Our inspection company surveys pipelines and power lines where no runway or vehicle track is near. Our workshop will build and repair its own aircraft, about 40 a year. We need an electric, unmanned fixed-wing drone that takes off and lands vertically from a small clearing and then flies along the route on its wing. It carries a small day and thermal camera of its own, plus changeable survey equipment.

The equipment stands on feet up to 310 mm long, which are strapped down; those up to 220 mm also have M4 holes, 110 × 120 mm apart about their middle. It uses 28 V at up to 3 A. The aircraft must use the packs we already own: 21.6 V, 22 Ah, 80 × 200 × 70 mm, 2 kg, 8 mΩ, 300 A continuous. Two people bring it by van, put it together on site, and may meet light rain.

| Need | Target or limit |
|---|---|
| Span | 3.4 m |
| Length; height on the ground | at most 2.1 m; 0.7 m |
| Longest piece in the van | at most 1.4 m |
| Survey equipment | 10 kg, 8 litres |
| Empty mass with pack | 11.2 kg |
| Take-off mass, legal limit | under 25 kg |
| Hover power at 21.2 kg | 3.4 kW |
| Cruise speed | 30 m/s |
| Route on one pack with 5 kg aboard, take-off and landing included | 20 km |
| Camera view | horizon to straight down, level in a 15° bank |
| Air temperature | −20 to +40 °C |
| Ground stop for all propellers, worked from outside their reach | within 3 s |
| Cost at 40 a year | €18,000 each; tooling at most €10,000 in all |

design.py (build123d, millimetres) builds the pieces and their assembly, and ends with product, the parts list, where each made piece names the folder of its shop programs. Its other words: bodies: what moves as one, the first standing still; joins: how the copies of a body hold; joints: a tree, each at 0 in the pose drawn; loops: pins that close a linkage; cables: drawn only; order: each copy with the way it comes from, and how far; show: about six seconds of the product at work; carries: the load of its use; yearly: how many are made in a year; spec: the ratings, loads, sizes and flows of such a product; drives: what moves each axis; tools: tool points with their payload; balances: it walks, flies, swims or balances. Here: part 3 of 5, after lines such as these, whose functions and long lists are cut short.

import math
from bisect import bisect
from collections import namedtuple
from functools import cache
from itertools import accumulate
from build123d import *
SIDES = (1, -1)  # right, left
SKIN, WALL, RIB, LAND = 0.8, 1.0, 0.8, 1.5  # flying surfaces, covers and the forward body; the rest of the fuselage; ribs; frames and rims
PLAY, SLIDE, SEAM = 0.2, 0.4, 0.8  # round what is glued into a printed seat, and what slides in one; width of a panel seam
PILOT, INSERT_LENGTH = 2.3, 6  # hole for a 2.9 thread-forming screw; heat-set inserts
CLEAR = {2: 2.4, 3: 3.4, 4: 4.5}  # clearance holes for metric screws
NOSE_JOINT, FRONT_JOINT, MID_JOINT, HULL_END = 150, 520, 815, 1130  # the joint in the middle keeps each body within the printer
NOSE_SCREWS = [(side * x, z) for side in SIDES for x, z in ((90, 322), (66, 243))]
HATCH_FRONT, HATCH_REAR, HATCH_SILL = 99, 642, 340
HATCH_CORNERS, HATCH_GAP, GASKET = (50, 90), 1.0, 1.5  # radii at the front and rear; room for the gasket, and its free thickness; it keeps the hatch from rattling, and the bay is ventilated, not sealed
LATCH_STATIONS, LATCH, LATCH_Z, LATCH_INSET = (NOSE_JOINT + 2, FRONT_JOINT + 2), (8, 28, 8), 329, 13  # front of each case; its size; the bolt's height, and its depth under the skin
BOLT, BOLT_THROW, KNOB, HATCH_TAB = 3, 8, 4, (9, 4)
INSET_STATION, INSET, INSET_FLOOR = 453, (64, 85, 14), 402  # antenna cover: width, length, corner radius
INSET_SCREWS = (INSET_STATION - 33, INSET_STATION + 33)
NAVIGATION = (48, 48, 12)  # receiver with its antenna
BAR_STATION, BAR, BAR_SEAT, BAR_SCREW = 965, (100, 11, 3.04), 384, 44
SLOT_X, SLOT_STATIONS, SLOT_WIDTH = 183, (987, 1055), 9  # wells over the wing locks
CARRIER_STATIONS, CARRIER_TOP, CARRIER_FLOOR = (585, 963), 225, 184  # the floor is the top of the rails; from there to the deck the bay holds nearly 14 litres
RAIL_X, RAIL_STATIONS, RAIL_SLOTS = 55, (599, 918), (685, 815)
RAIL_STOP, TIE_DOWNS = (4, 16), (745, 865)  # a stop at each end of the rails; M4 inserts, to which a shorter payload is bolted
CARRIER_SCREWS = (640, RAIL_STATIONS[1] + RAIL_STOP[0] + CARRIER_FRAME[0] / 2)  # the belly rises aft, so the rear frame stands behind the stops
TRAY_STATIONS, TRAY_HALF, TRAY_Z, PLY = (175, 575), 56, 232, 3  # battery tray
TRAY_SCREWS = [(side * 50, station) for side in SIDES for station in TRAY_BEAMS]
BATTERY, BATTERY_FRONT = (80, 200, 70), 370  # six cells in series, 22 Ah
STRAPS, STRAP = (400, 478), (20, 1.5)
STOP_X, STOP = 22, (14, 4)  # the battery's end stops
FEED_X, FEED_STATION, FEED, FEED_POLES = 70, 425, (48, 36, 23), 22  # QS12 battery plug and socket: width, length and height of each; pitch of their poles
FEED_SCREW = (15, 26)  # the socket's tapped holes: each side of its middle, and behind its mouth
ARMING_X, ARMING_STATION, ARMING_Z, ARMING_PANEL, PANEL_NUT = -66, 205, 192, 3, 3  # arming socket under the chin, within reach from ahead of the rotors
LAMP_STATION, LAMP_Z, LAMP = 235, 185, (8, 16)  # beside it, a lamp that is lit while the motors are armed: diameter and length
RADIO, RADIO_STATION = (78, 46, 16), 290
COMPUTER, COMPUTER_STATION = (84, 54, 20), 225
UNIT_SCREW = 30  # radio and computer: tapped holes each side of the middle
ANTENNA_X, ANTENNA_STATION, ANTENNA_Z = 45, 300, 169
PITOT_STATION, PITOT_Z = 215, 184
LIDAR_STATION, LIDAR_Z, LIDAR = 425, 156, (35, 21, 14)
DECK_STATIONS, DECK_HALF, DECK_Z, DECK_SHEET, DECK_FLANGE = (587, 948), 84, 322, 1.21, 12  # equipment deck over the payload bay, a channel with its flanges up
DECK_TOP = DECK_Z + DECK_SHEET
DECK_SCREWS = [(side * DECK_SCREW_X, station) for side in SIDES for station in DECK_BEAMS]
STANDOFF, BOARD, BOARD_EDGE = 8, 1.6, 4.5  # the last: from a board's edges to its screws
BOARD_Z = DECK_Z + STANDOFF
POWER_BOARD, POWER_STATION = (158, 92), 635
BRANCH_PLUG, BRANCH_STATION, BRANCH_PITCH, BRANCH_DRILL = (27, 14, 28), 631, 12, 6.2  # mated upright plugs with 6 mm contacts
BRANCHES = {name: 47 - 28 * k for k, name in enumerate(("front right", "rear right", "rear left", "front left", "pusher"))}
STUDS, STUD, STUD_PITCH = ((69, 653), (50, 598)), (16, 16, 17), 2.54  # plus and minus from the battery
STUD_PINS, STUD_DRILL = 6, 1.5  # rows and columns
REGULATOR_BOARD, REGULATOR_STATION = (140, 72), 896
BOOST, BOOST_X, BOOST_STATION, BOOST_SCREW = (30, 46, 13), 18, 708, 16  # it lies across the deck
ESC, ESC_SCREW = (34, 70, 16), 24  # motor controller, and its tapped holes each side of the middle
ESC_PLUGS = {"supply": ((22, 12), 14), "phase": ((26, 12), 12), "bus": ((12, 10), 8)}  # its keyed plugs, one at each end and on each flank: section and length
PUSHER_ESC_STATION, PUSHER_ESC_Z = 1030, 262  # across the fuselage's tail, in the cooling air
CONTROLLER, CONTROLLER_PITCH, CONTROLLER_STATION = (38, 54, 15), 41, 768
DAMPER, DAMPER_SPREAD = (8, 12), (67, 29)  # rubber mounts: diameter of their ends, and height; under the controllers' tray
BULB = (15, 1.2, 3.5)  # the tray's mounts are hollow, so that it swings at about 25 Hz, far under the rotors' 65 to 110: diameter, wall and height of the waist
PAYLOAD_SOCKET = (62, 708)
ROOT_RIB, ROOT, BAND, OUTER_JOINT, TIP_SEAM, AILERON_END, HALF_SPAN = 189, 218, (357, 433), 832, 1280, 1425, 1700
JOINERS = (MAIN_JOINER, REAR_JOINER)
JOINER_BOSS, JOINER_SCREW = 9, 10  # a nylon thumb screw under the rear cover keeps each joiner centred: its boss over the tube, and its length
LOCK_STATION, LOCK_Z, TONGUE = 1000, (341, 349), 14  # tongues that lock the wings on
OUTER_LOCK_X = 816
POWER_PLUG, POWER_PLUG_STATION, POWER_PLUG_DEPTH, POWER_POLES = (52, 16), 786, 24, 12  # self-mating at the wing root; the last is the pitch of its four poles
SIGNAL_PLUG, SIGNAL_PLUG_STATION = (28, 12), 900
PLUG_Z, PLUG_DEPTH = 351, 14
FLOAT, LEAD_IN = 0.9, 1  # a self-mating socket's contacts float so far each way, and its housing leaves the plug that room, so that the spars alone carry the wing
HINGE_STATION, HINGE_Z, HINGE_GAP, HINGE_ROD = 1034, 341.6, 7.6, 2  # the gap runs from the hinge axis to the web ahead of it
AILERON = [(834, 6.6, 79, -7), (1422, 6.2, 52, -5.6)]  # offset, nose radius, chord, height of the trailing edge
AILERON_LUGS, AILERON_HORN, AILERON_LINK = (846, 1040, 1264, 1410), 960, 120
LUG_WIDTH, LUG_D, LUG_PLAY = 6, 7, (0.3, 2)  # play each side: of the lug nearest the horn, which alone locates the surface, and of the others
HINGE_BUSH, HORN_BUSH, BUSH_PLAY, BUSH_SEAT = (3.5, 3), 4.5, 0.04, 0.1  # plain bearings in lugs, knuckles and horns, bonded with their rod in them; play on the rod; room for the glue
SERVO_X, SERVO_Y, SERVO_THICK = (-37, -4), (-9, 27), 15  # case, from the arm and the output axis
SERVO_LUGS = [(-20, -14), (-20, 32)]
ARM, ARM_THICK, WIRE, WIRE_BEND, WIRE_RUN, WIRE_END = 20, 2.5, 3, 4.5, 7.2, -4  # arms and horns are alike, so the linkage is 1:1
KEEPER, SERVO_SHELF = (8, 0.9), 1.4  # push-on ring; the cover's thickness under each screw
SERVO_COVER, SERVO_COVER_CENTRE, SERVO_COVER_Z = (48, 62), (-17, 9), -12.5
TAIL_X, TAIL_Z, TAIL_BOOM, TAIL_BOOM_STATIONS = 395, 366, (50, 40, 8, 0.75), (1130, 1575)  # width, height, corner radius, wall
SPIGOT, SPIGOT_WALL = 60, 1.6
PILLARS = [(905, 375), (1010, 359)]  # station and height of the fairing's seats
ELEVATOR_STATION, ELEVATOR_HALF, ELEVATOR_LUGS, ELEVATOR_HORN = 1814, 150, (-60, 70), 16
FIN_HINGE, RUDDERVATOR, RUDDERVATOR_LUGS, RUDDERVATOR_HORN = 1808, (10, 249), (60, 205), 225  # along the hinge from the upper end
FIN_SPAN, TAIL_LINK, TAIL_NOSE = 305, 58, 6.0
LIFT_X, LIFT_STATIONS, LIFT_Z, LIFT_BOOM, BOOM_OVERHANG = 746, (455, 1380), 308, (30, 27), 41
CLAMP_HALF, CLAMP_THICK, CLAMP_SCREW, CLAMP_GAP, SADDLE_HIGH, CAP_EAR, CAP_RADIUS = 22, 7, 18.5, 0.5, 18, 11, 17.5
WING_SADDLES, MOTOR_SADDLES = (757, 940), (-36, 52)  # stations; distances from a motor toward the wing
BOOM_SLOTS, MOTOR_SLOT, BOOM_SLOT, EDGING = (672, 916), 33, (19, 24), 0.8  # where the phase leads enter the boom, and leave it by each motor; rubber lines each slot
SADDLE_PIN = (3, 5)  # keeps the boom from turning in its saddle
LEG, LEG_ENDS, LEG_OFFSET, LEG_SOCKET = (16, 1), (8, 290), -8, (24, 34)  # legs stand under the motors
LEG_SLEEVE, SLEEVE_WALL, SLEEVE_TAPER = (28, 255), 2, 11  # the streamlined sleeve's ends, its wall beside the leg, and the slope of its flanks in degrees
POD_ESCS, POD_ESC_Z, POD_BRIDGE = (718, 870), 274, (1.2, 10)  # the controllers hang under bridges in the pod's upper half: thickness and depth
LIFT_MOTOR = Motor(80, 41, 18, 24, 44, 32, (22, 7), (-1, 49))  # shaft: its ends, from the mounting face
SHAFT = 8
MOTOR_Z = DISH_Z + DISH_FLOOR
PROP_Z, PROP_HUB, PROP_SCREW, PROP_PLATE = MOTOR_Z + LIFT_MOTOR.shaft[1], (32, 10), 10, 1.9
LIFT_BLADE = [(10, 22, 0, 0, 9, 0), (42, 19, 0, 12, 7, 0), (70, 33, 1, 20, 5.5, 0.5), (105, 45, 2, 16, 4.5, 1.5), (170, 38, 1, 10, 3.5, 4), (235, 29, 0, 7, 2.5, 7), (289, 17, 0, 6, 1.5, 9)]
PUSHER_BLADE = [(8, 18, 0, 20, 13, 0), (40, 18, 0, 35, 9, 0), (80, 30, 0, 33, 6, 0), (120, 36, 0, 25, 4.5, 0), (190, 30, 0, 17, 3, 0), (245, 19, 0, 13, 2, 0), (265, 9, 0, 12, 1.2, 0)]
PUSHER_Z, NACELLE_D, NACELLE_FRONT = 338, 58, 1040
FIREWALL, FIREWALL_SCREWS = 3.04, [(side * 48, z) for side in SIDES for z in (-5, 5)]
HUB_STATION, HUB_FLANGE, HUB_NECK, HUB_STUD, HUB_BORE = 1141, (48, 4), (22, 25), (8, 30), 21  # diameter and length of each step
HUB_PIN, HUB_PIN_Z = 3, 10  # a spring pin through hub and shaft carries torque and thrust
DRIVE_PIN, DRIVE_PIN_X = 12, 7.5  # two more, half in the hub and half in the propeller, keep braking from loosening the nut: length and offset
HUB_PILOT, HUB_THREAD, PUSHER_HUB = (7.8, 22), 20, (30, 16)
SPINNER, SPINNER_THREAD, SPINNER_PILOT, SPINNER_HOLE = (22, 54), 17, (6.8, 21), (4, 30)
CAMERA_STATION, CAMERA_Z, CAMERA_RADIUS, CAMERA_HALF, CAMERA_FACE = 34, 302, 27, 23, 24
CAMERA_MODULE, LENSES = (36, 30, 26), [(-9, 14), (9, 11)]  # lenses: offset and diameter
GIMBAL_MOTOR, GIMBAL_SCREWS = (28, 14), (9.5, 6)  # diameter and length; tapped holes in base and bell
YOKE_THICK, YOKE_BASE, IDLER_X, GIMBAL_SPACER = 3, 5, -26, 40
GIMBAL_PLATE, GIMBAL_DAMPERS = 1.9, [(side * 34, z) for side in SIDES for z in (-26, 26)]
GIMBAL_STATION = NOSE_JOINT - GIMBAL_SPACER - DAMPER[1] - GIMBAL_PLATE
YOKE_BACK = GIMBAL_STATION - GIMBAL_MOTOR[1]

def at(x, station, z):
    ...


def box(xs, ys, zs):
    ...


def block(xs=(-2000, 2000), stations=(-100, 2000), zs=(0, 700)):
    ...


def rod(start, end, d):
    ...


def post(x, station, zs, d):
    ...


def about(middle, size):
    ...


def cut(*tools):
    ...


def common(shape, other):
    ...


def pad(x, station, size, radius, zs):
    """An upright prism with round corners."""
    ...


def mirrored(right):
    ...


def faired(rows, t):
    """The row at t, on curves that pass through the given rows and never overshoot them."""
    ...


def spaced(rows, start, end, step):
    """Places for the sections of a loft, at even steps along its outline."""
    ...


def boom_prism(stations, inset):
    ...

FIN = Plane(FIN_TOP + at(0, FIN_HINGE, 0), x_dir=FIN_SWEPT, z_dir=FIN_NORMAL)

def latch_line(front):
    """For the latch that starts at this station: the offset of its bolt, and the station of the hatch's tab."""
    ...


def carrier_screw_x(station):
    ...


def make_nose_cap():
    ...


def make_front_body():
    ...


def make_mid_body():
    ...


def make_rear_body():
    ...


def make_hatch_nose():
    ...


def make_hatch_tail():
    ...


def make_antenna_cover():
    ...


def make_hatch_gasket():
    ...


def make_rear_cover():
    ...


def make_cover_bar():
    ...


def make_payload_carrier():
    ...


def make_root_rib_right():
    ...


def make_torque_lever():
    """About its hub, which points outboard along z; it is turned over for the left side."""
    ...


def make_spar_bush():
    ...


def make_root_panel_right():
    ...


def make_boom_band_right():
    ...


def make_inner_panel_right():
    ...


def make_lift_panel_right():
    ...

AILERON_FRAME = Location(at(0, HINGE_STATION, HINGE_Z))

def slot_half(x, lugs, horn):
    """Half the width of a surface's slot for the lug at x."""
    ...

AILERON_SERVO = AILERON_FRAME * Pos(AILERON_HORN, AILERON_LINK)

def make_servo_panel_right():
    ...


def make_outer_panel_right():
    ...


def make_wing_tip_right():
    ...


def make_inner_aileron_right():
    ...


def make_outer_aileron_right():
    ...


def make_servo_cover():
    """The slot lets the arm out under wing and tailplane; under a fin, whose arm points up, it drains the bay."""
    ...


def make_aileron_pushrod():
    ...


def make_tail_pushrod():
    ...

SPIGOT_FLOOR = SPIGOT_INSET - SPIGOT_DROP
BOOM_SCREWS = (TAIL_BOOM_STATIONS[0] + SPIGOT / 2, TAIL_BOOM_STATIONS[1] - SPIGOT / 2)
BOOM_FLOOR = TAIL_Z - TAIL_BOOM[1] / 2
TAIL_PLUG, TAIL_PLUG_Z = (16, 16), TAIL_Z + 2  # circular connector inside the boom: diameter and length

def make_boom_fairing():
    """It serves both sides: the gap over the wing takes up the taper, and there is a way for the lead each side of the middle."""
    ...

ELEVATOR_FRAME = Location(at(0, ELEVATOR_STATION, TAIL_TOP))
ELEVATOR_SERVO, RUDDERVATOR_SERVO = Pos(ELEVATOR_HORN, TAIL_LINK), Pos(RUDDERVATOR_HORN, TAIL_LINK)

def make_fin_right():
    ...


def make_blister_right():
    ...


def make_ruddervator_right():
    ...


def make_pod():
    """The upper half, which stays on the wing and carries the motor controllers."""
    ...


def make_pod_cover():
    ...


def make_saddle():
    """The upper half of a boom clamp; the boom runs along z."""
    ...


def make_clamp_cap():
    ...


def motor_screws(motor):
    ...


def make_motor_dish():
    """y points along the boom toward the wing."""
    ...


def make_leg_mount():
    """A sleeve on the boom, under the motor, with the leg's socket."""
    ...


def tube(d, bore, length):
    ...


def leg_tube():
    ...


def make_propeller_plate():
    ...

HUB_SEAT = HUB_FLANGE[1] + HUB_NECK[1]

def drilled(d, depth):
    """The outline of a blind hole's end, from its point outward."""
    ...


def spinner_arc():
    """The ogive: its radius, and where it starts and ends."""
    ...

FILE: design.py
def make_spinner_nut():
    radius, start, end = spinner_arc()
    with BuildPart() as nut:
        with BuildSketch(Plane.XZ):
            with BuildLine():
                Polyline(end, (0, SPINNER[1]), *drilled(*SPINNER_PILOT), (SPINNER_PILOT[0] / 2, SPINNER_THREAD), (HUB_STUD[0] / 2, SPINNER_THREAD), (HUB_STUD[0] / 2, 0), (SPINNER[0] / 2, 0), start)
                RadiusArc(start, end, -radius)
            make_face()
        revolve(axis=Axis.Z)
        cut(rod((-SPINNER[0], 0, SPINNER_HOLE[1]), (SPINNER[0], 0, SPINNER_HOLE[1]), SPINNER_HOLE[0]))  # for a tommy bar
    return nut.part


# ---------------------------------------------------------------- trays and boards

TRAY_UNIT_SCREWS = [*[(side * UNIT_SCREW, station) for station in (COMPUTER_STATION, RADIO_STATION) for side in SIDES], *[(FEED_X + side * FEED_SCREW[0], FEED_STATION + FEED_SCREW[1]) for side in SIDES]]


def tray_sketch():
    middle, length = -sum(TRAY_STATIONS) / 2, TRAY_STATIONS[1] - TRAY_STATIONS[0]
    with BuildSketch() as tray:
        with Locations((0, middle)):
            RectangleRounded(2 * TRAY_HALF, length, 6)
        front, rear = FEED_STATION - 5, FEED_STATION + FEED[1] + 2
        with Locations((FEED_X, -(front + rear) / 2)):
            RectangleRounded(FEED[0] + 8, rear - front, 4)  # under the battery socket
        with Locations(*[(side * (BATTERY[0] / 2 + STRAP[1] / 2), -station) for side in SIDES for station in STRAPS]):
            Rectangle(3, STRAP[0] + 2, mode=Mode.SUBTRACT)
        with Locations(*[(side * STOP_X, -BATTERY_FRONT + STOP[1] / 2) for side in SIDES]):
            Rectangle(STOP[0] + 1, STOP[1] + 1, mode=Mode.SUBTRACT)
        with Locations(*[(0, -station) for station in (COMPUTER_STATION, RADIO_STATION, 334, 402, 445, 488, 545)]):
            RectangleRounded(44, 32, 8, mode=Mode.SUBTRACT)
        with Locations(*[(x, -station) for x, station in TRAY_SCREWS], *[(x, -station) for x, station in TRAY_UNIT_SCREWS]):
            Circle(CLEAR[3] / 2, mode=Mode.SUBTRACT)
    return tray.sketch


def make_battery_tray():
    outline = tray_sketch()
    with BuildPart() as tray:
        extrude(outline, PLY)
    return tray.part


def board_holes(size):
    return [(a * (size[0] / 2 - BOARD_EDGE), b * (size[1] / 2 - BOARD_EDGE)) for a in SIDES for b in SIDES]


BOARD_SCREWS = [(x, station - y) for size, station in ((POWER_BOARD, POWER_STATION), (REGULATOR_BOARD, REGULATOR_STATION)) for x, y in board_holes(size)]
DECK_DAMPERS = [(a * DAMPER_SPREAD[0], CONTROLLER_STATION + b * DAMPER_SPREAD[1]) for a in SIDES for b in SIDES]
DECK_UNIT_SCREWS = [(BOOST_X + side * BOOST_SCREW, BOOST_STATION) for side in SIDES]
CLINCH_HOLE = 4.2
DECK_WEB = DECK_HALF - 2 * DECK_SHEET  # half the flat between the bends, whose inner radius is one thickness
# Windows: offset, station, width and length
DECK_WINDOWS = [(0, 638, 128, 76), (-38, 706, 52, 36), (0, CONTROLLER_STATION, 116, 68), (0, 833, 128, 42), (0, 898, 112, 68)]


def deck_sketch(half):
    """The deck's web out to this half width, with its holes."""
    with BuildSketch() as web:
        with Locations((0, -sum(DECK_STATIONS) / 2)):
            Rectangle(2 * half, DECK_STATIONS[1] - DECK_STATIONS[0])
        for x, station, *size in DECK_WINDOWS:
            with Locations((x, -station)):
                RectangleRounded(*size, 8, mode=Mode.SUBTRACT)
        with Locations(*[(x, -station) for x, station in BOARD_SCREWS + DECK_DAMPERS]):
            Circle(CLINCH_HOLE / 2, mode=Mode.SUBTRACT)
        with Locations(*[(x, -station) for x, station in DECK_SCREWS + DECK_UNIT_SCREWS]):
            Circle(CLEAR[3] / 2, mode=Mode.SUBTRACT)
        with Locations((PAYLOAD_SOCKET[0], -PAYLOAD_SOCKET[1])):
            Circle(12.4 / 2, mode=Mode.SUBTRACT)  # M12 circular connector
    return web.sketch


def make_equipment_deck():
    web = deck_sketch(DECK_WEB)
    with BuildPart() as deck:
        extrude(web, DECK_SHEET)
        with BuildSketch(Plane.XZ.offset(DECK_STATIONS[0])):
            with Locations((0, DECK_FLANGE)):
                RectangleRounded(2 * DECK_HALF, 2 * DECK_FLANGE, 2 * DECK_SHEET)
                RectangleRounded(2 * (DECK_HALF - DECK_SHEET), 2 * (DECK_FLANGE - DECK_SHEET), DECK_SHEET, mode=Mode.SUBTRACT)
            Rectangle(2 * DECK_WEB, 2 * DECK_FLANGE, mode=Mode.SUBTRACT)
            with Locations((0, 2 * DECK_FLANGE)):
                Rectangle(4 * DECK_HALF, 2 * DECK_FLANGE, mode=Mode.SUBTRACT)
        extrude(amount=DECK_STATIONS[1] - DECK_STATIONS[0])
    return deck.part


def make_controller_tray():
    with BuildPart() as tray:
        with BuildSketch():
            RectangleRounded(2 * DAMPER_SPREAD[0] + 12, 2 * DAMPER_SPREAD[1] + 12, 6)
            with GridLocations(2 * DAMPER_SPREAD[0], 2 * DAMPER_SPREAD[1], 2, 2):
                Circle(CLEAR[3] / 2, mode=Mode.SUBTRACT)
            with GridLocations(CONTROLLER_PITCH, 0, 3, 1):
                RectangleRounded(20, 34, 6, mode=Mode.SUBTRACT)
        extrude(amount=PLY)
    return tray.part


def board(size):
    with BuildPart() as bare:
        with BuildSketch():
            Rectangle(*size)
            with Locations(*board_holes(size)):
                Circle(3.2 / 2, mode=Mode.SUBTRACT)
        extrude(amount=BOARD)
    return bare.part


def branch_pins():
    """The middle of each branch plug's two pins on the power board."""
    return [(x, POWER_STATION - BRANCH_STATION) for x in BRANCHES.values()]


def make_power_board():
    with BuildPart() as bare:
        add(board(POWER_BOARD))
        with Locations(*branch_pins()), GridLocations(BRANCH_PITCH, 0, 2, 1):
            Hole(BRANCH_DRILL / 2)
        with Locations(*[(x, POWER_STATION - station) for x, station in STUDS]), GridLocations(STUD_PITCH, STUD_PITCH, STUD_PINS, STUD_PINS):
            Hole(STUD_DRILL / 2)
    return bare.part


def make_regulator_board():
    return board(REGULATOR_BOARD)


# ---------------------------------------------------------------- camera gimbal, built about the point where its axes meet

MOTOR_SEAT = CAMERA_HALF + GIMBAL_MOTOR[1]
YOKE_Y = CAMERA_STATION - YOKE_BACK
IDLER, IDLER_SEAT = (3, 10, 4), 10.03  # bearing 623, bonded into a reamed seat; the tilt motor locates the camera along the axis

def make_gimbal_plate():
    with BuildPart() as plate:
        with BuildSketch():
            RectangleRounded(2 * GIMBAL_DAMPERS[0][0] + 12, 2 * GIMBAL_DAMPERS[1][1] + 12, 6)
            Circle(4, mode=Mode.SUBTRACT)
            with Locations(*GIMBAL_DAMPERS):
                Circle(CLEAR[3] / 2, mode=Mode.SUBTRACT)
            with GridLocations(2 * GIMBAL_SCREWS[0], 0, 2, 1):
                Circle(CLEAR[2] / 2, mode=Mode.SUBTRACT)
            with GridLocations(0, 44, 1, 2):
                SlotOverall(50, 12, mode=Mode.SUBTRACT)
            with GridLocations(54, 0, 2, 1):
                SlotOverall(30, 16, rotation=90, mode=Mode.SUBTRACT)
        extrude(amount=GIMBAL_PLATE)
    return plate.part


def make_yoke():
    idler = (IDLER_X - IDLER[2], IDLER_X)
    with BuildPart() as yoke:
        add(box((idler[0], MOTOR_SEAT + YOKE_THICK), (YOKE_Y, YOKE_Y + YOKE_BASE), (-10, 10)))
        for xs, radius in (((MOTOR_SEAT, MOTOR_SEAT + YOKE_THICK), GIMBAL_MOTOR[0] / 2), (idler, 10)):
            add([box(xs, (YOKE_Y, 0), (-10, 10)), rod((xs[0], 0, 0), (xs[1], 0, 0), 2 * radius)])
        cut(rod((idler[0], 0, 0), (IDLER_X, 0, 0), IDLER_SEAT))
        # Ways for the leads through both hollow shafts and the motor's arm
        cut(rod((0, YOKE_Y, 0), (0, YOKE_Y + YOKE_BASE, 0), 7), rod((MOTOR_SEAT, 0, 0), (MOTOR_SEAT + YOKE_THICK, 0, 0), 7), box((MOTOR_SEAT, 50), (YOKE_Y + 5, YOKE_Y + 14), (-3, 3)))
        cut(*[rod((0, YOKE_Y, side * GIMBAL_SCREWS[1]), (0, 0, side * GIMBAL_SCREWS[1]), CLEAR[2]) for side in SIDES],
            *[box((-2.3, 2.3), (YOKE_Y + YOKE_THICK, 0), (0, side * GIMBAL_SCREWS[1])).fuse(rod((0, YOKE_Y + YOKE_THICK, side * GIMBAL_SCREWS[1]), (0, 0, side * GIMBAL_SCREWS[1]), 4.6)) for side in SIDES],
            *[rod((MOTOR_SEAT, 0, side * GIMBAL_SCREWS[0]), (50, 0, side * GIMBAL_SCREWS[0]), CLEAR[2]) for side in SIDES])
    return yoke.part


CAMERA_WALL = 2
LID_X = CAMERA_WALL - CAMERA_HALF
# The lid: diameters at the shell and at its outer face; diameter and length of its spigot; diameter and end of its boss and trunnion
LID_RIM, LID_SPIGOT, LID_BOSS, TRUNNION = (47.4, 46), (CAMERA_MODULE[2], 2), (8, 4), (5, LID_X - IDLER_X)


def camera_form(wall=0):
    """A barrel about x with a flat face for the lenses."""
    with BuildPart() as form:
        with BuildSketch():
            with BuildLine():
                rim_radius = CAMERA_RADIUS - 4 - wall
                ThreePointArc((-CAMERA_HALF, rim_radius), (0, CAMERA_RADIUS - wall), (CAMERA_HALF, rim_radius))
                Polyline((CAMERA_HALF, rim_radius), (CAMERA_HALF, 0), (-CAMERA_HALF, 0), (-CAMERA_HALF, rim_radius))
            make_face()
        revolve(axis=Axis.X)
        split(bisect_by=Plane.XZ.offset(wall - CAMERA_FACE))
    return form.part


def make_camera_shell():
    width, depth, height = CAMERA_MODULE
    with BuildPart() as shell:
        add(common(camera_form(), box((LID_X, 50), (-50, 50), (-50, 50))))
        # The module slides in between two shelves
        shelves = [box((-50, 50), (-50, 50), (side * (height / 2 + 0.1), side * (height / 2 + 1.1))) for side in SIDES]
        cut(common(camera_form(1.2), box((-50, CAMERA_HALF - CAMERA_WALL), (-50, 50), (-50, 50))).cut(*shelves))
        cut(*[rod((x, 0, 0), (x, 50, 0), d) for x, d in LENSES], rod((0, 0, 0), (50, 0, 0), 6), *[rod((0, 0, side * GIMBAL_SCREWS[1]), (50, 0, side * GIMBAL_SCREWS[1]), CLEAR[2]) for side in SIDES])
    return shell.part


def make_camera_lid():
    """About z, from its joint face outward; the spigot enters between the shelves, and the trunnion meets only the idler's inner ring."""
    with BuildPart() as lid:
        with BuildSketch(Plane.XZ):
            Polygon((0, -LID_SPIGOT[1]), (LID_SPIGOT[0] / 2, -LID_SPIGOT[1]), (LID_SPIGOT[0] / 2, 0), (LID_RIM[0] / 2, 0), (LID_RIM[1] / 2, CAMERA_WALL), (LID_BOSS[0] / 2, CAMERA_WALL),
                    (LID_BOSS[0] / 2, LID_BOSS[1]), (TRUNNION[0] / 2, LID_BOSS[1]), (TRUNNION[0] / 2, TRUNNION[1]), (0, TRUNNION[1]), align=None)
        revolve(axis=Axis.Z)
        Hole(IDLER[0] / 2)  # M3
    return lid.part


# ---------------------------------------------------------------- bought parts

def screw(d, length, head, height, button=False):
    with BuildPart() as part:
        Cylinder(head / 2, height, align=(Align.CENTER, Align.CENTER, Align.MIN))
        chamfer(part.edges().sort_by(Axis.Z)[-1], height * (0.6 if button else 0.1))
        Cylinder(d / 2, length, align=(Align.CENTER, Align.CENTER, Align.MAX))
        chamfer(part.edges().sort_by(Axis.Z)[0], 0.12 * d)
        with BuildSketch(Plane.XY.offset(height)):
            RegularPolygon((0.31 if button else 0.39) * d, 6, major_radius=False)
        extrude(amount=-0.55 * height, mode=Mode.SUBTRACT)
    return part.part


def cap_screw(d, length):
    return screw(d, length, {2: 3.8, 3: 5.5, 4: 7}[d], d)


def button_screw(d, length):
    return screw(d, length, 1.9 * d, 0.55 * d, button=True)


def tapping_screw(length=9.5):
    with BuildPart() as part:
        with BuildSketch(Plane.XZ):
            Polygon((0, -length), (0.3, -length), (1.45, 2.3 - length), (1.45, 0), (2.75, 0), (2.75, 1.4), (1.8, 2.4), (0, 2.4), align=None)
        revolve(axis=Axis.Z)
        cut(box((-1.3, 1.3), (-0.3, 0.3), (1.2, 3)), box((-0.3, 0.3), (-1.3, 1.3), (1.2, 3)))
    return part.part


def turned(*profile):
    """A round part from its radii and heights."""
    with BuildPart() as part:
        with BuildSketch(Plane.XZ):
            Polygon(*profile, align=None)
        revolve(axis=Axis.Z)
    return part.part


def ring(d, bore, z0, z1):
    return turned((bore / 2, z0), (d / 2, z0), (d / 2, z1), (bore / 2, z1))


def hexagon(d, across, height):
    with BuildPart() as nut:
        with BuildSketch():
            RegularPolygon(across / 2, 6, major_radius=False)
            Circle(d / 2, mode=Mode.SUBTRACT)
        extrude(amount=height)
    return nut.part


def unit(size, holes=(), fins=0, radius=2):
    """A cased unit that stands on z = 0, with M3 holes underneath and cooling fins on top."""
    with BuildPart() as case:
        with BuildSketch():
            RectangleRounded(*size[:2], radius)
        extrude(amount=size[2])
        if fins:
            with BuildSketch(Plane.XY.offset(size[2])), GridLocations(size[0] / (fins + 1), 0, fins, 1):
                Rectangle(size[0] / (fins + 1) / 2, size[1] - 20)
            extrude(amount=-3, mode=Mode.SUBTRACT)
        if holes:
            cut(*[rod((x, y, 0), (x, y, 7), 3) for x, y in holes])
    return case.part


def make_battery():
    with BuildPart() as pack:
        Box(*BATTERY, align=(Align.CENTER, Align.MAX, Align.MIN))
        fillet(pack.edges(), 4)
    return pack.part


def make_strap():
    with BuildPart() as strap:
        with BuildSketch(Plane.XZ), Locations((0, (BATTERY[2] - PLY) / 2)):
            RectangleRounded(BATTERY[0] + 2 * STRAP[1], BATTERY[2] + PLY + 2 * STRAP[1], 1 + STRAP[1])
            RectangleRounded(BATTERY[0], BATTERY[2] + PLY, 1, mode=Mode.SUBTRACT)
        extrude(amount=STRAP[0] / 2, both=True)
    return strap.part


def socket(size, depth, play=FLOAT):
    """Half of a keyed connector, with its mouth at z = 0 and its body below; the contacts inside aren't drawn"""
    with BuildPart() as body:
        with BuildSketch():
            RectangleRounded(*size, 1)
        extrude(amount=-depth)
        extrude(plug_key(size, play), -8, mode=Mode.SUBTRACT)
    return body.part


def plug(size, depth):
    with BuildPart() as body:
        with BuildSketch():
            RectangleRounded(*size, 1)
        extrude(amount=depth)
        extrude(plug_key(size, 0), -7.5)
        chamfer(body.faces().sort_by(Axis.Z)[0].edges(), LEAD_IN)
    return body.part


def plug_key(size, grow):
    a, b, corner = size[0] / 2 - 2 + grow, size[1] / 2 - 2 + grow, 2 + grow / 2
    return Face(Wire.make_polygon([(-a, -b), (a - corner, -b), (a, corner - b), (a, b - corner), (a - corner, b), (-a, b)]))


def esc_sockets():
    """The mouth of each socket, and its kind: supply and phases at the ends, the bus on both flanks."""
    x, y, z = (size / 2 for size in ESC)
    return [(facing((0, -y, z), AFT), "supply"), (facing((0, y, z), FORE), "phase"), (facing((x, 0, z), RIGHT), "bus"), (facing((-x, 0, z), LEFT), "bus")]


def make_motor_controller():
    with BuildPart() as controller:
        add(unit(ESC, [(0, way * ESC_SCREW) for way in SIDES], fins=6))
        cut(*[place * Solid.extrude(plug_key(ESC_PLUGS[kind][0], 0.1), (0, 0, -8)) for place, kind in esc_sockets()])
    return controller.part


def feed_screws():
    """The battery socket's tapped holes, from its underside inward."""
    return [[(side * FEED_SCREW[0], FEED[2] / 2 - depth, -FEED_SCREW[1]) for depth in (0, 7)] for side in SIDES]


def make_battery_socket():
    with BuildPart() as body:
        add(socket(FEED[::2], FEED[1], 0.1))
        cut(*[rod(*ends, 3) for ends in feed_screws()])
    return body.part


def make_arming_plug():
    """A push-pull plug with two bridges, from its socket's mouth outward; a pull on its lip frees the latch."""
    return turned((0, -7.5), (4.15, -7.5), (4.15, 0), (7, 0), (7, 12), (8, 14), (8, 18), (0, 18))


def make_lamp():
    """Its lens points down."""
    radius = LAMP[0] / 2
    return turned((0, -4), (radius - 1, -4), (radius + 1, -1.5), (radius + 1, 0), (radius, 0), (radius, LAMP[1]), (0, LAMP[1]))


def make_thumb_screw():
    return turned((0, -JOINER_SCREW), (1.6, -JOINER_SCREW), (2, 0.4 - JOINER_SCREW), (2, 0), (6, 0), (6, 4), (0, 4))


def make_latch_case():
    """From its front face aft, about the bolt; the knob's slot looks outboard."""
    with BuildPart() as case:
        add(block(about(0, LATCH[0]), (0, LATCH[1]), about(0, LATCH[2])))
        cut(rod(at(0, 2, 0), at(0, LATCH[1], 0), BOLT + 0.1), block((0, LATCH[0]), (LATCH[1] - 10.1 - BOLT_THROW, LATCH[1] - 5.9), about(0, KNOB + 0.1)))
    return case.part


def make_latch_bolt():
    knob = LATCH[1] - 8
    with BuildPart() as bolt:
        add(rod(at(0, knob - 8, 0), at(0, LATCH[1] + BOLT_THROW, 0), BOLT))
        chamfer(bolt.edges().sort_by(Axis.Y)[0], 1)
        add([rod(at(0, knob, 0), at(4, knob, 0), 2), rod(at(2.5, knob, 0), at(LATCH_INSET + 3.5, knob, 0), KNOB)])
    return bolt.part


def make_damper():
    """A rubber bobbin with an M3 stud below and an M3 hole on top."""
    return turned((0, -6), (1.5, -6), (1.5, 0), (DAMPER[0] / 2, 0), (DAMPER[0] / 2, 2), (DAMPER[0] / 2 - 0.8, DAMPER[1] / 2), (DAMPER[0] / 2, DAMPER[1] - 2), (DAMPER[0] / 2, DAMPER[1]),
                  (1.5, DAMPER[1]), (1.5, DAMPER[1] - 5), (0, DAMPER[1] - 5))


def make_tray_damper():
    """A hollow silicone bulb, whose two shoulders flex, with an M3 stud below and an M3 hole on top."""
    end, high, (radius, wall, waist) = DAMPER[0] / 2, DAMPER[1], (BULB[0] / 2, *BULB[1:])
    low, top = about(high / 2, waist)
    return turned((0, -6), (1.5, -6), (1.5, 0), (end, 0), (end, 2), (radius, low - wall / 2), (radius, top + wall / 2), (end, high - 2), (end, high), (1.5, high), (1.5, high - 4),
                  (end - 1, high - 4), (end - 1, high - 2 - wall), (end, high - 2 - wall), (radius - wall, top - wall / 3), (radius - wall, low + wall / 3), (end, 2 + wall), (0, 2 + wall))


def make_airspeed_probe():
    with BuildPart() as probe:
        with BuildSketch():
            SlotOverall(20, 6, rotation=90)
        extrude(amount=16)
        with BuildSketch():
            SlotOverall(24, 10, rotation=90)
        extrude(amount=-36)
        add(rod((0, 0, -31), (0, 105, -31), 6))
        cut(rod((0, 60, -31), (0, 105, -31), 2))
    return probe.part


def make_camera_module():
    width, depth, height = CAMERA_MODULE
    with BuildPart() as module:
        Box(width, depth, height)
        add([rod((x, 0, 0), (x, CAMERA_FACE - 3.5, 0), d + 1) for x, d in LENSES])
        cut(*[rod((x, CAMERA_FACE - 4.2, 0), (x, CAMERA_FACE, 0), d - 3) for x, d in LENSES])
    return module.part


def make_gimbal_stator():
    d, length = GIMBAL_MOTOR
    with BuildPart() as stator:
        add(turned((2.75, 0), (d / 2, 0), (d / 2, 4), (d / 2 - 3, 4), (d / 2 - 3, length - 4.5), (2.75, length - 4.5)))
        cut(*[rod((side * GIMBAL_SCREWS[0], 0, 0), (side * GIMBAL_SCREWS[0], 0, 5), 2) for side in SIDES])
    return stator.part


def make_gimbal_rotor():
    d, length = GIMBAL_MOTOR
    with BuildPart() as rotor:
        add(turned((2.2, 1), (2.7, 1), (2.7, length - 4.4), (d / 2 - 2.6, length - 4.4), (d / 2 - 2.6, 4.4), (d / 2, 4.4), (d / 2, length), (2.2, length)))
        cut(*[rod((side * GIMBAL_SCREWS[1], 0, length - 4), (side * GIMBAL_SCREWS[1], 0, length), 2) for side in SIDES])
    return rotor.part


def make_servo_case():
    with BuildPart() as case:
        add(box(SERVO_X, SERVO_Y, about(0, SERVO_THICK)))
        fillet(case.edges().filter_by(Axis.X), 1.5)
        with BuildSketch():
            with Locations(*SERVO_LUGS):
                RectangleRounded(9, 9, 2)
                Circle(1.6, mode=Mode.SUBTRACT)
            with Locations((SERVO_LUGS[0][0], sum(SERVO_Y) / 2)):
                Rectangle(9, SERVO_Y[1] - SERVO_Y[0] + 6)
        extrude(amount=1, both=True)
        cut(rod((SERVO_X[1] - 8, 0, 0), (0, 0, 0), 6.1))
    return case.part


def make_servo_arm():
    """The output shaft with the arm on its 25-tooth spline."""
    with BuildPart() as arm:
        with BuildSketch(Plane.YZ):
            Circle(4.5)
            with Locations((0, -ARM / 2)):
                Rectangle(7, ARM)
            with Locations((0, -ARM)):
                Circle(3.5)
                Circle((WIRE + BUSH_PLAY) / 2, mode=Mode.SUBTRACT)
        extrude(amount=ARM_THICK)
        add([rod((SERVO_X[1] + 0.1, 0, 0), (0, 0, 0), 9), rod((SERVO_X[1] - 7.9, 0, 0), (0, 0, 0), 6)])
    return arm.part


def stack(motor):
    """An outrunner's laminations: bottom, top, radius at the roots and at the tips of the teeth."""
    return 12, motor.length - 9, max(motor.bearing[0] / 2 + 3.5, motor.d / 4), motor.d / 2 - 4.4


def bearing_seats(motor):
    return 1.5, motor.length - 6 - motor.bearing[1]


def teeth(motor):
    bottom, top, root, tip = stack(motor)
    with BuildSketch(Plane.XY.offset(bottom)) as lamination:
        with PolarLocations((root + tip - 2) / 2, motor.teeth):
            Rectangle(tip - root, 3)
    return lamination.sketch


def outrunner_stator(motor):
    bottom, top, root, tip = stack(motor)
    seat, width = motor.bearing
    low, high = bearing_seats(motor)
    with BuildPart() as stator:
        add(turned((seat / 2, 0), (motor.base_d / 2, 0), (motor.base_d / 2, 7), (seat / 2 + 2, 7), (seat / 2 + 2, bottom), (root, bottom), (root, top), (seat / 2 + 2, top), (seat / 2 + 2, high + width),
                   (seat / 2, high + width), (seat / 2, high), (seat / 2 - 1.5, high), (seat / 2 - 1.5, low + width), (seat / 2, low + width)))
        with BuildSketch(Plane.XY.offset(bottom)):
            Circle(tip)
            Circle(tip - 1.5, mode=Mode.SUBTRACT)
            with PolarLocations(tip, motor.teeth, 180 / motor.teeth):
                Rectangle(5, 1.6, mode=Mode.SUBTRACT)
        extrude(amount=top - bottom)
        extrude(teeth(motor), top - bottom)
        cut(*[rod((x, y, 0), (x, y, 7), 4) for x, y in motor_screws(motor)])
    return stator.part


def outrunner_winding(motor):
    bottom, top, root, tip = stack(motor)
    inner, outer, half = root + 0.3, tip - 2.6, math.tan(math.pi / motor.teeth)
    with BuildPart() as winding:
        with BuildSketch(Plane.XY.offset(bottom - 3.5)), PolarLocations(0, motor.teeth):
            Polygon((inner, 0.4 - inner * half), (outer, 0.6 - outer * half), (outer, outer * half - 0.6), (inner, inner * half - 0.4), align=None)
        extrude(amount=top - bottom + 7)
        add(ring(2 * inner + 5, 2 * inner + 2, bottom - 4, bottom - 3))  # the star point
        extrude(teeth(motor), top - bottom, mode=Mode.SUBTRACT)
    return winding.part


def outrunner_bell(motor):
    bottom, top, root, tip = stack(motor)
    radius, length, (start, end) = motor.d / 2, motor.length, motor.shaft
    hub = motor.bearing[0] / 2 + 4
    with BuildPart() as bell:
        add(turned((0, start), (SHAFT / 2 - 0.02, start), (SHAFT / 2 - 0.02, length - 5.9), (5.5, length - 5.9), (5.5, length - 3.5), (radius - 1.5, length - 3.5), (radius - 1.5, 9), (radius, 9),
                   (radius, length - 2.5), (radius - 2.5, length), (0, length)))
        with BuildSketch(Plane.XY.offset(bottom)), PolarLocations(radius - 2.6, motor.poles):
            Rectangle(2.6, 1.45 * math.pi * tip / motor.poles)  # magnets
        extrude(amount=top - bottom)
        with BuildSketch(Plane.XY.offset(length - 4)) as windows:
            Circle(radius - 5)
            Circle(hub + 1 if end > length else 8, mode=Mode.SUBTRACT)
            with PolarLocations(radius / 2, 6):
                Rectangle(radius, 4.5, mode=Mode.SUBTRACT)
            fillet(windows.vertices(), 1.5)
        extrude(amount=5, mode=Mode.SUBTRACT)
        if end > length:  # seat and spigot for a propeller
            add([rod((0, 0, length - 1), (0, 0, end), 2 * hub), rod((0, 0, end), (0, 0, end + 4), 10)])
            cut(*[rod((side * PROP_SCREW, 0, end - 9), (side * PROP_SCREW, 0, end), 3) for side in SIDES])
        else:  # cross hole for the drive hub's pin
            z = HULL_END - HUB_STATION - HUB_PIN_Z
            cut(rod((0, -SHAFT, z), (0, SHAFT, z), HUB_PIN))
    return bell.part


def outrunner_bearing(motor):
    with BuildPart() as bearing:
        add(ring(motor.bearing[0], SHAFT + 0.02, 0, motor.bearing[1]))
        cut(*[ring(motor.bearing[0] - 3, SHAFT + 3.5, z, z + 0.4) for z in (0, motor.bearing[1] - 0.4)])  # shields
    return bearing.part


def outrunner_circlip():
    """Under the lower bearing; it carries the propeller's thrust."""
    with BuildPart() as clip:
        add(ring(SHAFT + 3, SHAFT - 0.04, 0.6, 1.4))
        cut(box((0, SHAFT), (-1, 1), (0, 2)))
    return clip.part


def propeller(rows, hub, bore, holes=(), hole=CLEAR[3]):
    """Two blades along x that thrust toward +z when they turn anticlockwise about it."""
    sections = []
    for radius in spaced(rows, rows[0][0], rows[-1][0], 20):
        chord, lead, pitch, thick, rise = faired(rows, radius)
        place = Pos(radius, lead, hub[1] / 2 + rise) * Rot(pitch, 0, 0)
        outline = [(place * Pos(0, chord / 2 * math.cos(k * math.pi / 6), thick / 2 * math.sin(k * math.pi / 6) * (0.85 + 0.35 * math.cos(k * math.pi / 6)))).position for k in range(12)]
        sections.append(Wire([Edge.make_spline(outline, periodic=True, parameters=list(range(13)))]))
    blade = Solid.make_loft(sections)
    with BuildPart() as rotor:
        Cylinder(hub[0] / 2, hub[1], align=(Align.CENTER, Align.CENTER, Align.MIN))
        add([blade, blade.rotate(Axis.Z, 180)])
        cut(rod((0, 0, 0), (0, 0, hub[1]), bore), *[rod((x, 0, 0), (x, 0, hub[1]), hole) for x in holes])
    return rotor.part


@cache
def make_anticlockwise_propeller():
    return propeller(LIFT_BLADE, PROP_HUB, 10.1, (-PROP_SCREW, PROP_SCREW))


def make_pusher_propeller():
    """It turns anticlockwise as seen from behind, so that its drag tightens the right-hand nut."""
    return mirrored(propeller(PUSHER_BLADE, PUSHER_HUB, HUB_STUD[0] + 0.1, (-DRIVE_PIN_X, DRIVE_PIN_X), HUB_PIN + 0.1))


MOTOR_SLOTS = [station + way * MOTOR_SLOT for station, way in zip(LIFT_STATIONS, SIDES)]
PINNED_SADDLES = [*[station + way * MOTOR_SADDLES[1] for station, way in zip(LIFT_STATIONS, SIDES)], *WING_SADDLES]


def boom_slot(station, way, grow):
    return pad(0, station, [size + 2 * grow for size in BOOM_SLOT], 4 + grow, sorted((0, way * 20)))


def make_boom_grommet():
    """Rubber edging round a slot, with a lip on each side of the tube's wall."""
    wall = lambda grow: Rot(90, 0, 0) * ring(LIFT_BOOM[0] + 2 * grow, LIFT_BOOM[1] - 2 * grow, -30, 30)
    with BuildPart() as grommet:
        add(common(wall(EDGING), boom_slot(0, 1, 2 * EDGING)))
        cut(boom_slot(0, 1, 0), wall(0).cut(boom_slot(0, 1, EDGING)))
    return grommet.part


def make_lift_boom():
    """Along y, in the aircraft's stations; it comes with its four slots for the phase leads and the holes for the saddles' pins."""
    with BuildPart() as boom:
        with BuildSketch(Plane.XZ.offset(LIFT_STATIONS[0] - BOOM_OVERHANG)):
            Circle(LIFT_BOOM[0] / 2)
            Circle(LIFT_BOOM[1] / 2, mode=Mode.SUBTRACT)
        extrude(amount=LIFT_STATIONS[1] - LIFT_STATIONS[0] + 2 * BOOM_OVERHANG)
        cut(*[boom_slot(station, 1, EDGING) for station in MOTOR_SLOTS], *[boom_slot(station, -1, EDGING) for station in BOOM_SLOTS],
            *[post(0, station, (0, 20), SADDLE_PIN[0] + 0.1) for station in PINNED_SADDLES])
    return boom.part


def make_tail_boom():
    with BuildPart() as boom:
        add(boom_prism(TAIL_BOOM_STATIONS, 0))
        cut(boom_prism(TAIL_BOOM_STATIONS, TAIL_BOOM[3]), *[post(TAIL_X, station, (BOOM_FLOOR - 1, TAIL_Z), CLEAR[4]) for station in BOOM_SCREWS])
    return boom.part


def spar_tube(spar):
    return tube(spar.d, spar.bore, spar.reach[1] - spar.reach[0])


def hinge_rod(offsets):
    return tube(HINGE_ROD, 0, offsets[1] - offsets[0])


def make_boom_plug():
    return turned((0, 1.5), (LIFT_BOOM[0] / 2 - 1, 1.5), (LIFT_BOOM[0] / 2, 0), (LIFT_BOOM[1] / 2, 0), (LIFT_BOOM[1] / 2, -10), (LIFT_BOOM[1] / 2 - 1, -10), (LIFT_BOOM[1] / 2 - 1, 0), (0, 0))


def make_foot():
    grip = LEG[0] / 2 - 0.25  # stretched over the leg
    return turned((0, 0), (LEG[0] / 2 + 3, 0), (LEG[0] / 2 + 5, 2), (LEG[0] / 2 + 2, 26), (grip, 26), (grip, LEG_ENDS[0]), (0, LEG_ENDS[0]))


def make_leg_sleeve():
    """Round in front and tapered behind; y points forward."""
    radius, lean, edge = LEG[0] / 2 + SLEEVE_WALL, math.radians(SLEEVE_TAPER), 1
    x, y, rear = radius * math.cos(lean), -radius * math.sin(lean), -(radius - edge * math.cos(lean)) / math.sin(lean)
    tail = Wire.make_polygon([(-x, y, 0), (-edge, rear, 0), (edge, rear, 0), (x, y, 0)], close=False)
    outline = Face(Wire([Edge.make_three_point_arc((x, y, 0), (0, radius, 0), (-x, y, 0)), *tail.edges()]))
    with BuildPart() as sleeve:
        extrude(outline, LEG_SLEEVE[1] - LEG_SLEEVE[0], dir=(0, 0, 1))
        Hole((LEG[0] + PLAY) / 2)
    return sleeve.part


def make_antenna():
    return turned((0, 12), (3, 12), (3, 0), (6, 0), (6, -20), (4.5, -26), (3.5, -108), (2, -110), (0, -110))


def make_spacer():
    with BuildPart() as spacer:
        with BuildSketch():
            RegularPolygon(2.75, 6, major_radius=False)
        extrude(amount=GIMBAL_SPACER)
        cut(rod((0, 0, 0), (0, 0, 9), 3), rod((0, 0, GIMBAL_SPACER - 9), (0, 0, GIMBAL_SPACER), 3))
    return spacer.part


def make_tail_socket():
    return turned((0, -10), (TAIL_PLUG[0] / 2, -10), (TAIL_PLUG[0] / 2, 0), (5.05, 0), (5.05, -7), (0, -7))


def make_tail_plug():
    return turned((0, -6.5), (5, -6.5), (5, 0), (TAIL_PLUG[0] / 2, 0), (TAIL_PLUG[0] / 2, TAIL_PLUG[1]), (0, TAIL_PLUG[1]))


def panel_socket():
    """Its flange lies on the panel, and its M12 thread points down."""
    return turned((0, 12), (8, 12), (8, 0), (6, 0), (6, -14), (4.2, -14), (4.2, -6), (0, -6))


def bearing_ring(d, bore):
    return ring(d, bore, 0, IDLER[2])


# ---------------------------------------------------------------- left-hand pieces

def make_root_rib_left():
    return mirrored(make_root_rib_right())


def make_root_panel_left():
    return mirrored(make_root_panel_right())


def make_boom_band_left():
    return mirrored(make_boom_band_right())


def make_inner_panel_left():
    return mirrored(make_inner_panel_right())


def make_lift_panel_left():
    return mirrored(make_lift_panel_right())


def make_servo_panel_left():
    return mirrored(make_servo_panel_right())


def make_outer_panel_left():
    return mirrored(make_outer_panel_right())


def make_wing_tip_left():
    return mirrored(make_wing_tip_right())


def make_inner_aileron_left():
    return mirrored(make_inner_aileron_right())


def make_outer_aileron_left():
    return mirrored(make_outer_aileron_right())


def make_fin_left():
    return mirrored(make_fin_right())


def make_ruddervator_left():
    return mirrored(make_ruddervator_right())


def make_blister_left():
    return mirrored(make_blister_right())


# ---------------------------------------------------------------- where the copies stand

UP, DOWN, FORE, AFT, RIGHT, LEFT = (0, 0, 1), (0, 0, -1), (0, 1, 0), (0, -1, 0), (1, 0, 0), (-1, 0, 0)
HOME = Location()


def facing(point, way=UP, across=None):
    return Location(Plane(point, x_dir=across or (FORE if way in (RIGHT, LEFT) else RIGHT), z_dir=way))


def on_left(place):
    """Where the mirrored piece stands."""
    frame = Plane(place)
    (x, y, z), across, up = frame.origin, frame.x_dir, frame.z_dir
    return Location(Plane((-x, y, z), x_dir=(across.X, -across.Y, -across.Z), z_dir=(-up.X, up.Y, up.Z)))


def pairs(*places, turn=HOME):
    """Each place on the right, then on the left; turn makes the same piece serve as its mirror image."""
    return [*places, *[on_left(place) * turn for place in places]]


def spar_place(spar, side):
    return facing(at(side * spar.reach[0], spar.station, spar.z), (side, 0, 0))


FLIP = Rot(180, 0, 0)
FIN_FRAME = Location(FIN)

# Fuselage
NOSE_INSERT_PLACES = [facing(at(x, NOSE_JOINT, z), AFT) for x, z in NOSE_SCREWS]
DECK_INSERT_PLACES = [facing(at(x, station, DECK_TOP), DOWN) for x, station in DECK_SCREWS]
FIREWALL_INSERT_PLACES = [facing(at(x, HULL_END, PUSHER_Z + z), AFT) for x, z in FIREWALL_SCREWS]
BAR_INSERT_PLACES = pairs(facing(at(BAR_SCREW, BAR_STATION, BAR_SEAT - 2)))
CARRIER_INSERT_PLACES = pairs(*[facing(at(carrier_screw_x(station), station, CARRIER_TOP), DOWN) for station in CARRIER_SCREWS])
TRAY_TOP, BOARD_TOP, CONTROLLER_Z = TRAY_Z + PLY, BOARD_Z + BOARD, DECK_TOP + DAMPER[1] + PLY
FEED_PLACE = facing(at(FEED_X, FEED_STATION, TRAY_TOP + FEED[2] / 2), FORE)
LATCH_PLACES = pairs(*[Pos(at(latch_line(front)[0], front, LATCH_Z)) for front in LATCH_STATIONS], turn=Rot(0, 180, 0))
ARMING_PLACE = Pos(at(ARMING_X, ARMING_STATION, ARMING_Z + ARMING_PANEL))
ANTENNA_PLACES = pairs(facing(at(ANTENNA_X, ANTENNA_STATION, ANTENNA_Z)))
DAMPER_PLACES = [facing(at(x, station, DECK_TOP)) for x, station in DECK_DAMPERS]
TIE_DOWN_PLACES = pairs(*[facing(at(RAIL_X, station, CARRIER_FLOOR)) for station in TIE_DOWNS])
PAYLOAD_PLACE = facing(at(*PAYLOAD_SOCKET, DECK_TOP))

# Wing and tail
JOINER_INSERT_PLACES = [facing(at(0, spar.station, spar.z + spar.d / 2 + JOINER_BOSS)) for spar in JOINERS]
POWER_PLUG_PLACES = [facing(at(side * ROOT, POWER_PLUG_STATION, PLUG_Z), (side, 0, 0)) for side in SIDES]
SIGNAL_PLUG_PLACES = [facing(at(side * x, SIGNAL_PLUG_STATION, PLUG_Z), (side, 0, 0)) for side in SIDES for x in (ROOT, OUTER_JOINT)]
LOCK_INSERT_PLACES = pairs(facing(at(SLOT_X, LOCK_STATION, LOCK_Z[1])), facing(at(OUTER_LOCK_X, LOCK_STATION, LOCK_Z[0]), DOWN))
LOCK_SCREW_PLACES = [place * Pos(0, 0, lift) for place, lift in zip(LOCK_INSERT_PLACES, (2, 2.5) * 2)]
FAIRING_INSERT_PLACES = pairs(*[facing(at(TAIL_X, station, seat), DOWN) for station, seat in PILLARS])
BOOM_INSERT_PLACES = pairs(*[facing(at(TAIL_X, station, BOOM_FLOOR + SPIGOT_FLOOR), DOWN) for station in BOOM_SCREWS])
TAIL_PLUG_PLACES = pairs(facing(at(TAIL_X, TAIL_BOOM_STATIONS[0] + SPIGOT, TAIL_PLUG_Z), AFT))
AILERON_ROD = (AILERON[0][0], AILERON[1][0])
ALONG_X = Rot(0, 90, 0)

# Linkages: the hinge's frame, the servo's output in the aircraft, the rod's length, the side (down or up) of arm and horn, the travel, and the offsets of the hinge's lugs and of the horn
Linkage = namedtuple("Linkage", "name hinge servo link up side travel lugs horn")
HANDS = ("right", "left")
LINKAGES = [*[Linkage(f"{hand} aileron", AILERON_FRAME, AILERON_SERVO, AILERON_LINK, False, side, 20, AILERON_LUGS, AILERON_HORN) for hand, side in zip(HANDS, SIDES)],
            *[Linkage(f"{hand} ruddervator", FIN_FRAME, FIN_FRAME * RUDDERVATOR_SERVO, TAIL_LINK, True, side, 25, RUDDERVATOR_LUGS, RUDDERVATOR_HORN) for hand, side in zip(HANDS, SIDES)],
            Linkage("elevator", ELEVATOR_FRAME, ELEVATOR_FRAME * ELEVATOR_SERVO, TAIL_LINK, False, 1, 25, ELEVATOR_LUGS, ELEVATOR_HORN)]


def sided(linkage, place, turn=HOME):
    return place if linkage.side > 0 else on_left(place) * turn


def arm_tip(linkage):
    return linkage.servo * Pos(0, 0, ARM if linkage.up else -ARM)


SERVO_PLACES = [sided(linkage, linkage.servo, Rot(0, 180, 0)) for linkage in LINKAGES]
ARM_PLACES = [sided(linkage, linkage.servo * FLIP if linkage.up else linkage.servo, Rot(0, 0, 180)) for linkage in LINKAGES]
COVER_PLACES = [sided(linkage, linkage.servo, Pos(0, 2 * SERVO_COVER_CENTRE[1]) * Rot(0, 0, 180)) for linkage in LINKAGES]
ROD_PLACES = [sided(linkage, arm_tip(linkage), Rot(0, 180, 0)) for linkage in LINKAGES]
KEEPER_PLACES = [sided(linkage, arm_tip(linkage) * facing((-0.3, y, 0), LEFT)) for linkage in LINKAGES for y in (0, -linkage.link)]
LUG_BUSH_PLACES = [sided(linkage, linkage.hinge * Pos(x + LUG_WIDTH / 2 - HINGE_BUSH[1], 0) * ALONG_X) for linkage in LINKAGES for x in linkage.lugs]
KNUCKLE_BUSH_PLACES = [sided(linkage, linkage.hinge * Pos(x + slot_half(x, linkage.lugs, linkage.horn), 0) * ALONG_X) for linkage in LINKAGES for x in linkage.lugs]
HORN_BUSH_PLACES = [sided(linkage, arm_tip(linkage) * Pos(0, -linkage.link) * ALONG_X) for linkage in LINKAGES]
SERVO_SCREW_PLACES = [sided(linkage, linkage.servo * facing((x, y, -1 - SERVO_SHELF), DOWN)) for linkage in LINKAGES for x, y in SERVO_LUGS]

# Lift rotors: front right, rear right, front left, rear left; each frame's y points toward the wing
LIFT_PLACES = [Pos(at(side * LIFT_X, station, 0)) * Rot(0, 0, turn) for side in SIDES for station, turn in zip(LIFT_STATIONS, (180, 0))]
MOTOR_PLACES = [place * Pos(0, 0, MOTOR_Z) for place in LIFT_PLACES]
BOOM_PLACES = pairs(Pos(LIFT_X, 0, 0))
CLAMP_PLACES = [*[place * Pos(0, y, LIFT_Z) for place in LIFT_PLACES for y in MOTOR_SADDLES], *[place * Pos(at(0, station, LIFT_Z)) for place in BOOM_PLACES for station in WING_SADDLES]]
SADDLE_INSERT_PLACES = [place * facing((side * CLAMP_SCREW, 0, SADDLE_HIGH), DOWN) for place in CLAMP_PLACES[8:] for side in SIDES]
GROMMET_PLACES = [place * Pos(at(0, station, LIFT_Z)) * turn for place in BOOM_PLACES for stations, turn in ((MOTOR_SLOTS, HOME), (BOOM_SLOTS, FLIP)) for station in stations]
BOOM_PLUG_PLACES = [place * facing((0, -BOOM_OVERHANG, LIFT_Z), AFT) for place in LIFT_PLACES]
# The pods' controllers hang fins down, each with its phases toward its motor
ESC_PLACES = [*[place * Pos(at(0, station, POD_ESC_Z)) * turn for place in BOOM_PLACES for station, turn in zip(POD_ESCS, (Rot(0, 180, 0), FLIP))], facing(at(0, PUSHER_ESC_STATION, PUSHER_ESC_Z), UP, AFT)]
SUPPLY_SOCKET, PHASE_SOCKET, *BUS_SOCKETS = (place for place, _ in esc_sockets())
BUS_PLUGS = [(0, 1), (1, 0), (1, 1), (2, 0), (3, 0), (3, 1), (4, 1)]  # the controller and its flank

BUS_PLUG_PLACES = [ESC_PLACES[k] * BUS_SOCKETS[flank] for k, flank in BUS_PLUGS]

# Pusher and gimbal
FIREWALL_PLACE = facing(at(0, HULL_END, PUSHER_Z), AFT)
PUSHER_PLACE = facing(at(0, HULL_END, PUSHER_Z), FORE)
HUB_PLACE = facing(at(0, HUB_STATION, PUSHER_Z), AFT, LEFT)
NUT_STATION = HUB_STATION + HUB_SEAT + PUSHER_HUB[1]
GIMBAL = Pos(at(0, CAMERA_STATION, CAMERA_Z))
ROLL_MOTOR, TILT_MOTOR = facing(at(0, GIMBAL_STATION, CAMERA_Z), FORE), GIMBAL * facing((MOTOR_SEAT, 0, 0), LEFT, UP)
QUARTER = Rot(0, 0, 90)
SPACER_PLACES = [facing(at(x, NOSE_JOINT, CAMERA_Z + z), FORE) for x, z in GIMBAL_DAMPERS]
IDLER_PLACE = GIMBAL * facing((IDLER_X, 0, 0), LEFT)
# Two screws each: plate to roll stator, yoke to roll rotor, yoke to tilt stator, shell to tilt rotor
GIMBAL_SCREW_PLACES = [place * facing((side * spread, 0, z), way) for place, spread, z, way in (
    (ROLL_MOTOR, GIMBAL_SCREWS[0], -GIMBAL_PLATE, DOWN), (ROLL_MOTOR * QUARTER, GIMBAL_SCREWS[1], GIMBAL_MOTOR[1] + YOKE_THICK, UP),
    (TILT_MOTOR, GIMBAL_SCREWS[0], -YOKE_THICK, DOWN), (TILT_MOTOR, GIMBAL_SCREWS[1], GIMBAL_MOTOR[1] + CAMERA_WALL, UP)) for side in SIDES]


def raised(places, height):
    return [place * Pos(0, 0, height) for place in places]


if __name__ == "__main__":
    m3_insert, m4_insert, tapping = ring(4, 3, -INSERT_LENGTH, 0), ring(5, 4, -INSERT_LENGTH, 0), tapping_screw()
    m3x6, m3x8, m4x8, m4x10 = button_screw(3, 6), button_screw(3, 8), button_screw(4, 8), button_screw(4, 10)
    pod, saddle, clamp_cap, dish, leg_mount, leg, plate = make_pod(), make_saddle(), make_clamp_cap(), make_motor_dish(), make_leg_mount(), leg_tube(), make_propeller_plate()
    stator, winding, bell, bearing = (part(LIFT_MOTOR) for part in (outrunner_stator, outrunner_winding, outrunner_bell, outrunner_bearing))
    anticlockwise, circlip, grommet = make_anticlockwise_propeller(), outrunner_circlip(), make_boom_grommet()
    clockwise, fairing, servo_cover = mirrored(anticlockwise), make_boom_fairing(), make_servo_cover()
    lift_boom, tail_boom, gasket, damper, servo_case, servo_arm = make_lift_boom(), make_tail_boom(), make_hatch_gasket(), make_damper(), make_servo_case(), make_servo_arm()
    aileron_pushrod, tail_pushrod, gimbal_stator, gimbal_rotor = make_aileron_pushrod(), make_tail_pushrod(), make_gimbal_stator(), make_gimbal_rotor()
    esc, controller, pod_cover, lever, spar_bush = make_motor_controller(), unit(CONTROLLER), make_pod_cover(), make_torque_lever(), make_spar_bush()
    unit_holes = [(side * UNIT_SCREW, 0) for side in SIDES]
    hinge_bush, panel_nut = ring(HINGE_BUSH[0], HINGE_ROD + BUSH_PLAY, 0, HINGE_BUSH[1]), hexagon(12, 15, PANEL_NUT)

    assembly = Compound(children=[
        HOME * make_nose_cap(),  # Nose cap-1
        HOME * make_front_body(),  # Front body-1
        HOME * make_mid_body(),  # Mid body-1
        HOME * make_rear_body(),  # Rear body-1
        HOME * make_hatch_nose(),  # Hatch nose-1
        HOME * make_hatch_tail(),  # Hatch tail-1
        HOME * make_antenna_cover(),  # Antenna cover-1
        *[place * gasket for place in pairs(Pos(0, 0, HATCH_SILL + HATCH_GAP / 2), turn=Rot(0, 180, 0))],  # Hatch gasket
        *[place * make_latch_case() for place in LATCH_PLACES],  # Latch case
        *[place * make_latch_bolt() for place in LATCH_PLACES],  # Latch bolt
        HOME * make_rear_cover(),  # Rear cover-1
        Pos(at(0, BAR_STATION, BAR_SEAT)) * make_cover_bar(),  # Cover bar-1
        HOME * make_payload_carrier(),  # Payload carrier-1
        *[place * m3_insert for place in NOSE_INSERT_PLACES],  # Nose insert
        *[place * m3x8 for place in raised(NOSE_INSERT_PLACES, LAND)],  # Nose screw
        *[place * m3_insert for place in BAR_INSERT_PLACES],  # Cover insert
        *[place * button_screw(3, 10) for place in raised(BAR_INSERT_PLACES, 2 + BAR[2])],  # Cover screw
        *[place * m4_insert for place in CARRIER_INSERT_PLACES],  # Carrier insert
        *[place * m4x10 for place in raised(CARRIER_INSERT_PLACES, 4)],  # Carrier screw
        *[place * m4_insert for place in TIE_DOWN_PLACES],  # Tie-down insert
        *[facing(at(0, station, INSET_FLOOR - LAND), DOWN) * tapping for station in INSET_SCREWS],  # Antenna cover screw
        Pos(at(0, INSET_STATION, INSET_FLOOR)) * unit(NAVIGATION, radius=6),  # Navigation receiver-1
        *[place * make_antenna() for place in ANTENNA_PLACES],  # Radio antenna
        *[place * hexagon(6, 10, 3) for place in raised(ANTENNA_PLACES, 6)],  # Antenna nut
        Pos(at(0, PITOT_STATION, PITOT_Z)) * make_airspeed_probe(),  # Airspeed probe-1
        Pos(at(0, LIDAR_STATION, LIDAR_Z)) * unit(LIDAR, radius=1),  # Rangefinder-1

        Pos(0, 0, TRAY_Z) * make_battery_tray(),  # Battery tray-1
        *[Pos(at(x, station, TRAY_TOP)) * tapping for x, station in TRAY_SCREWS],  # Tray screw
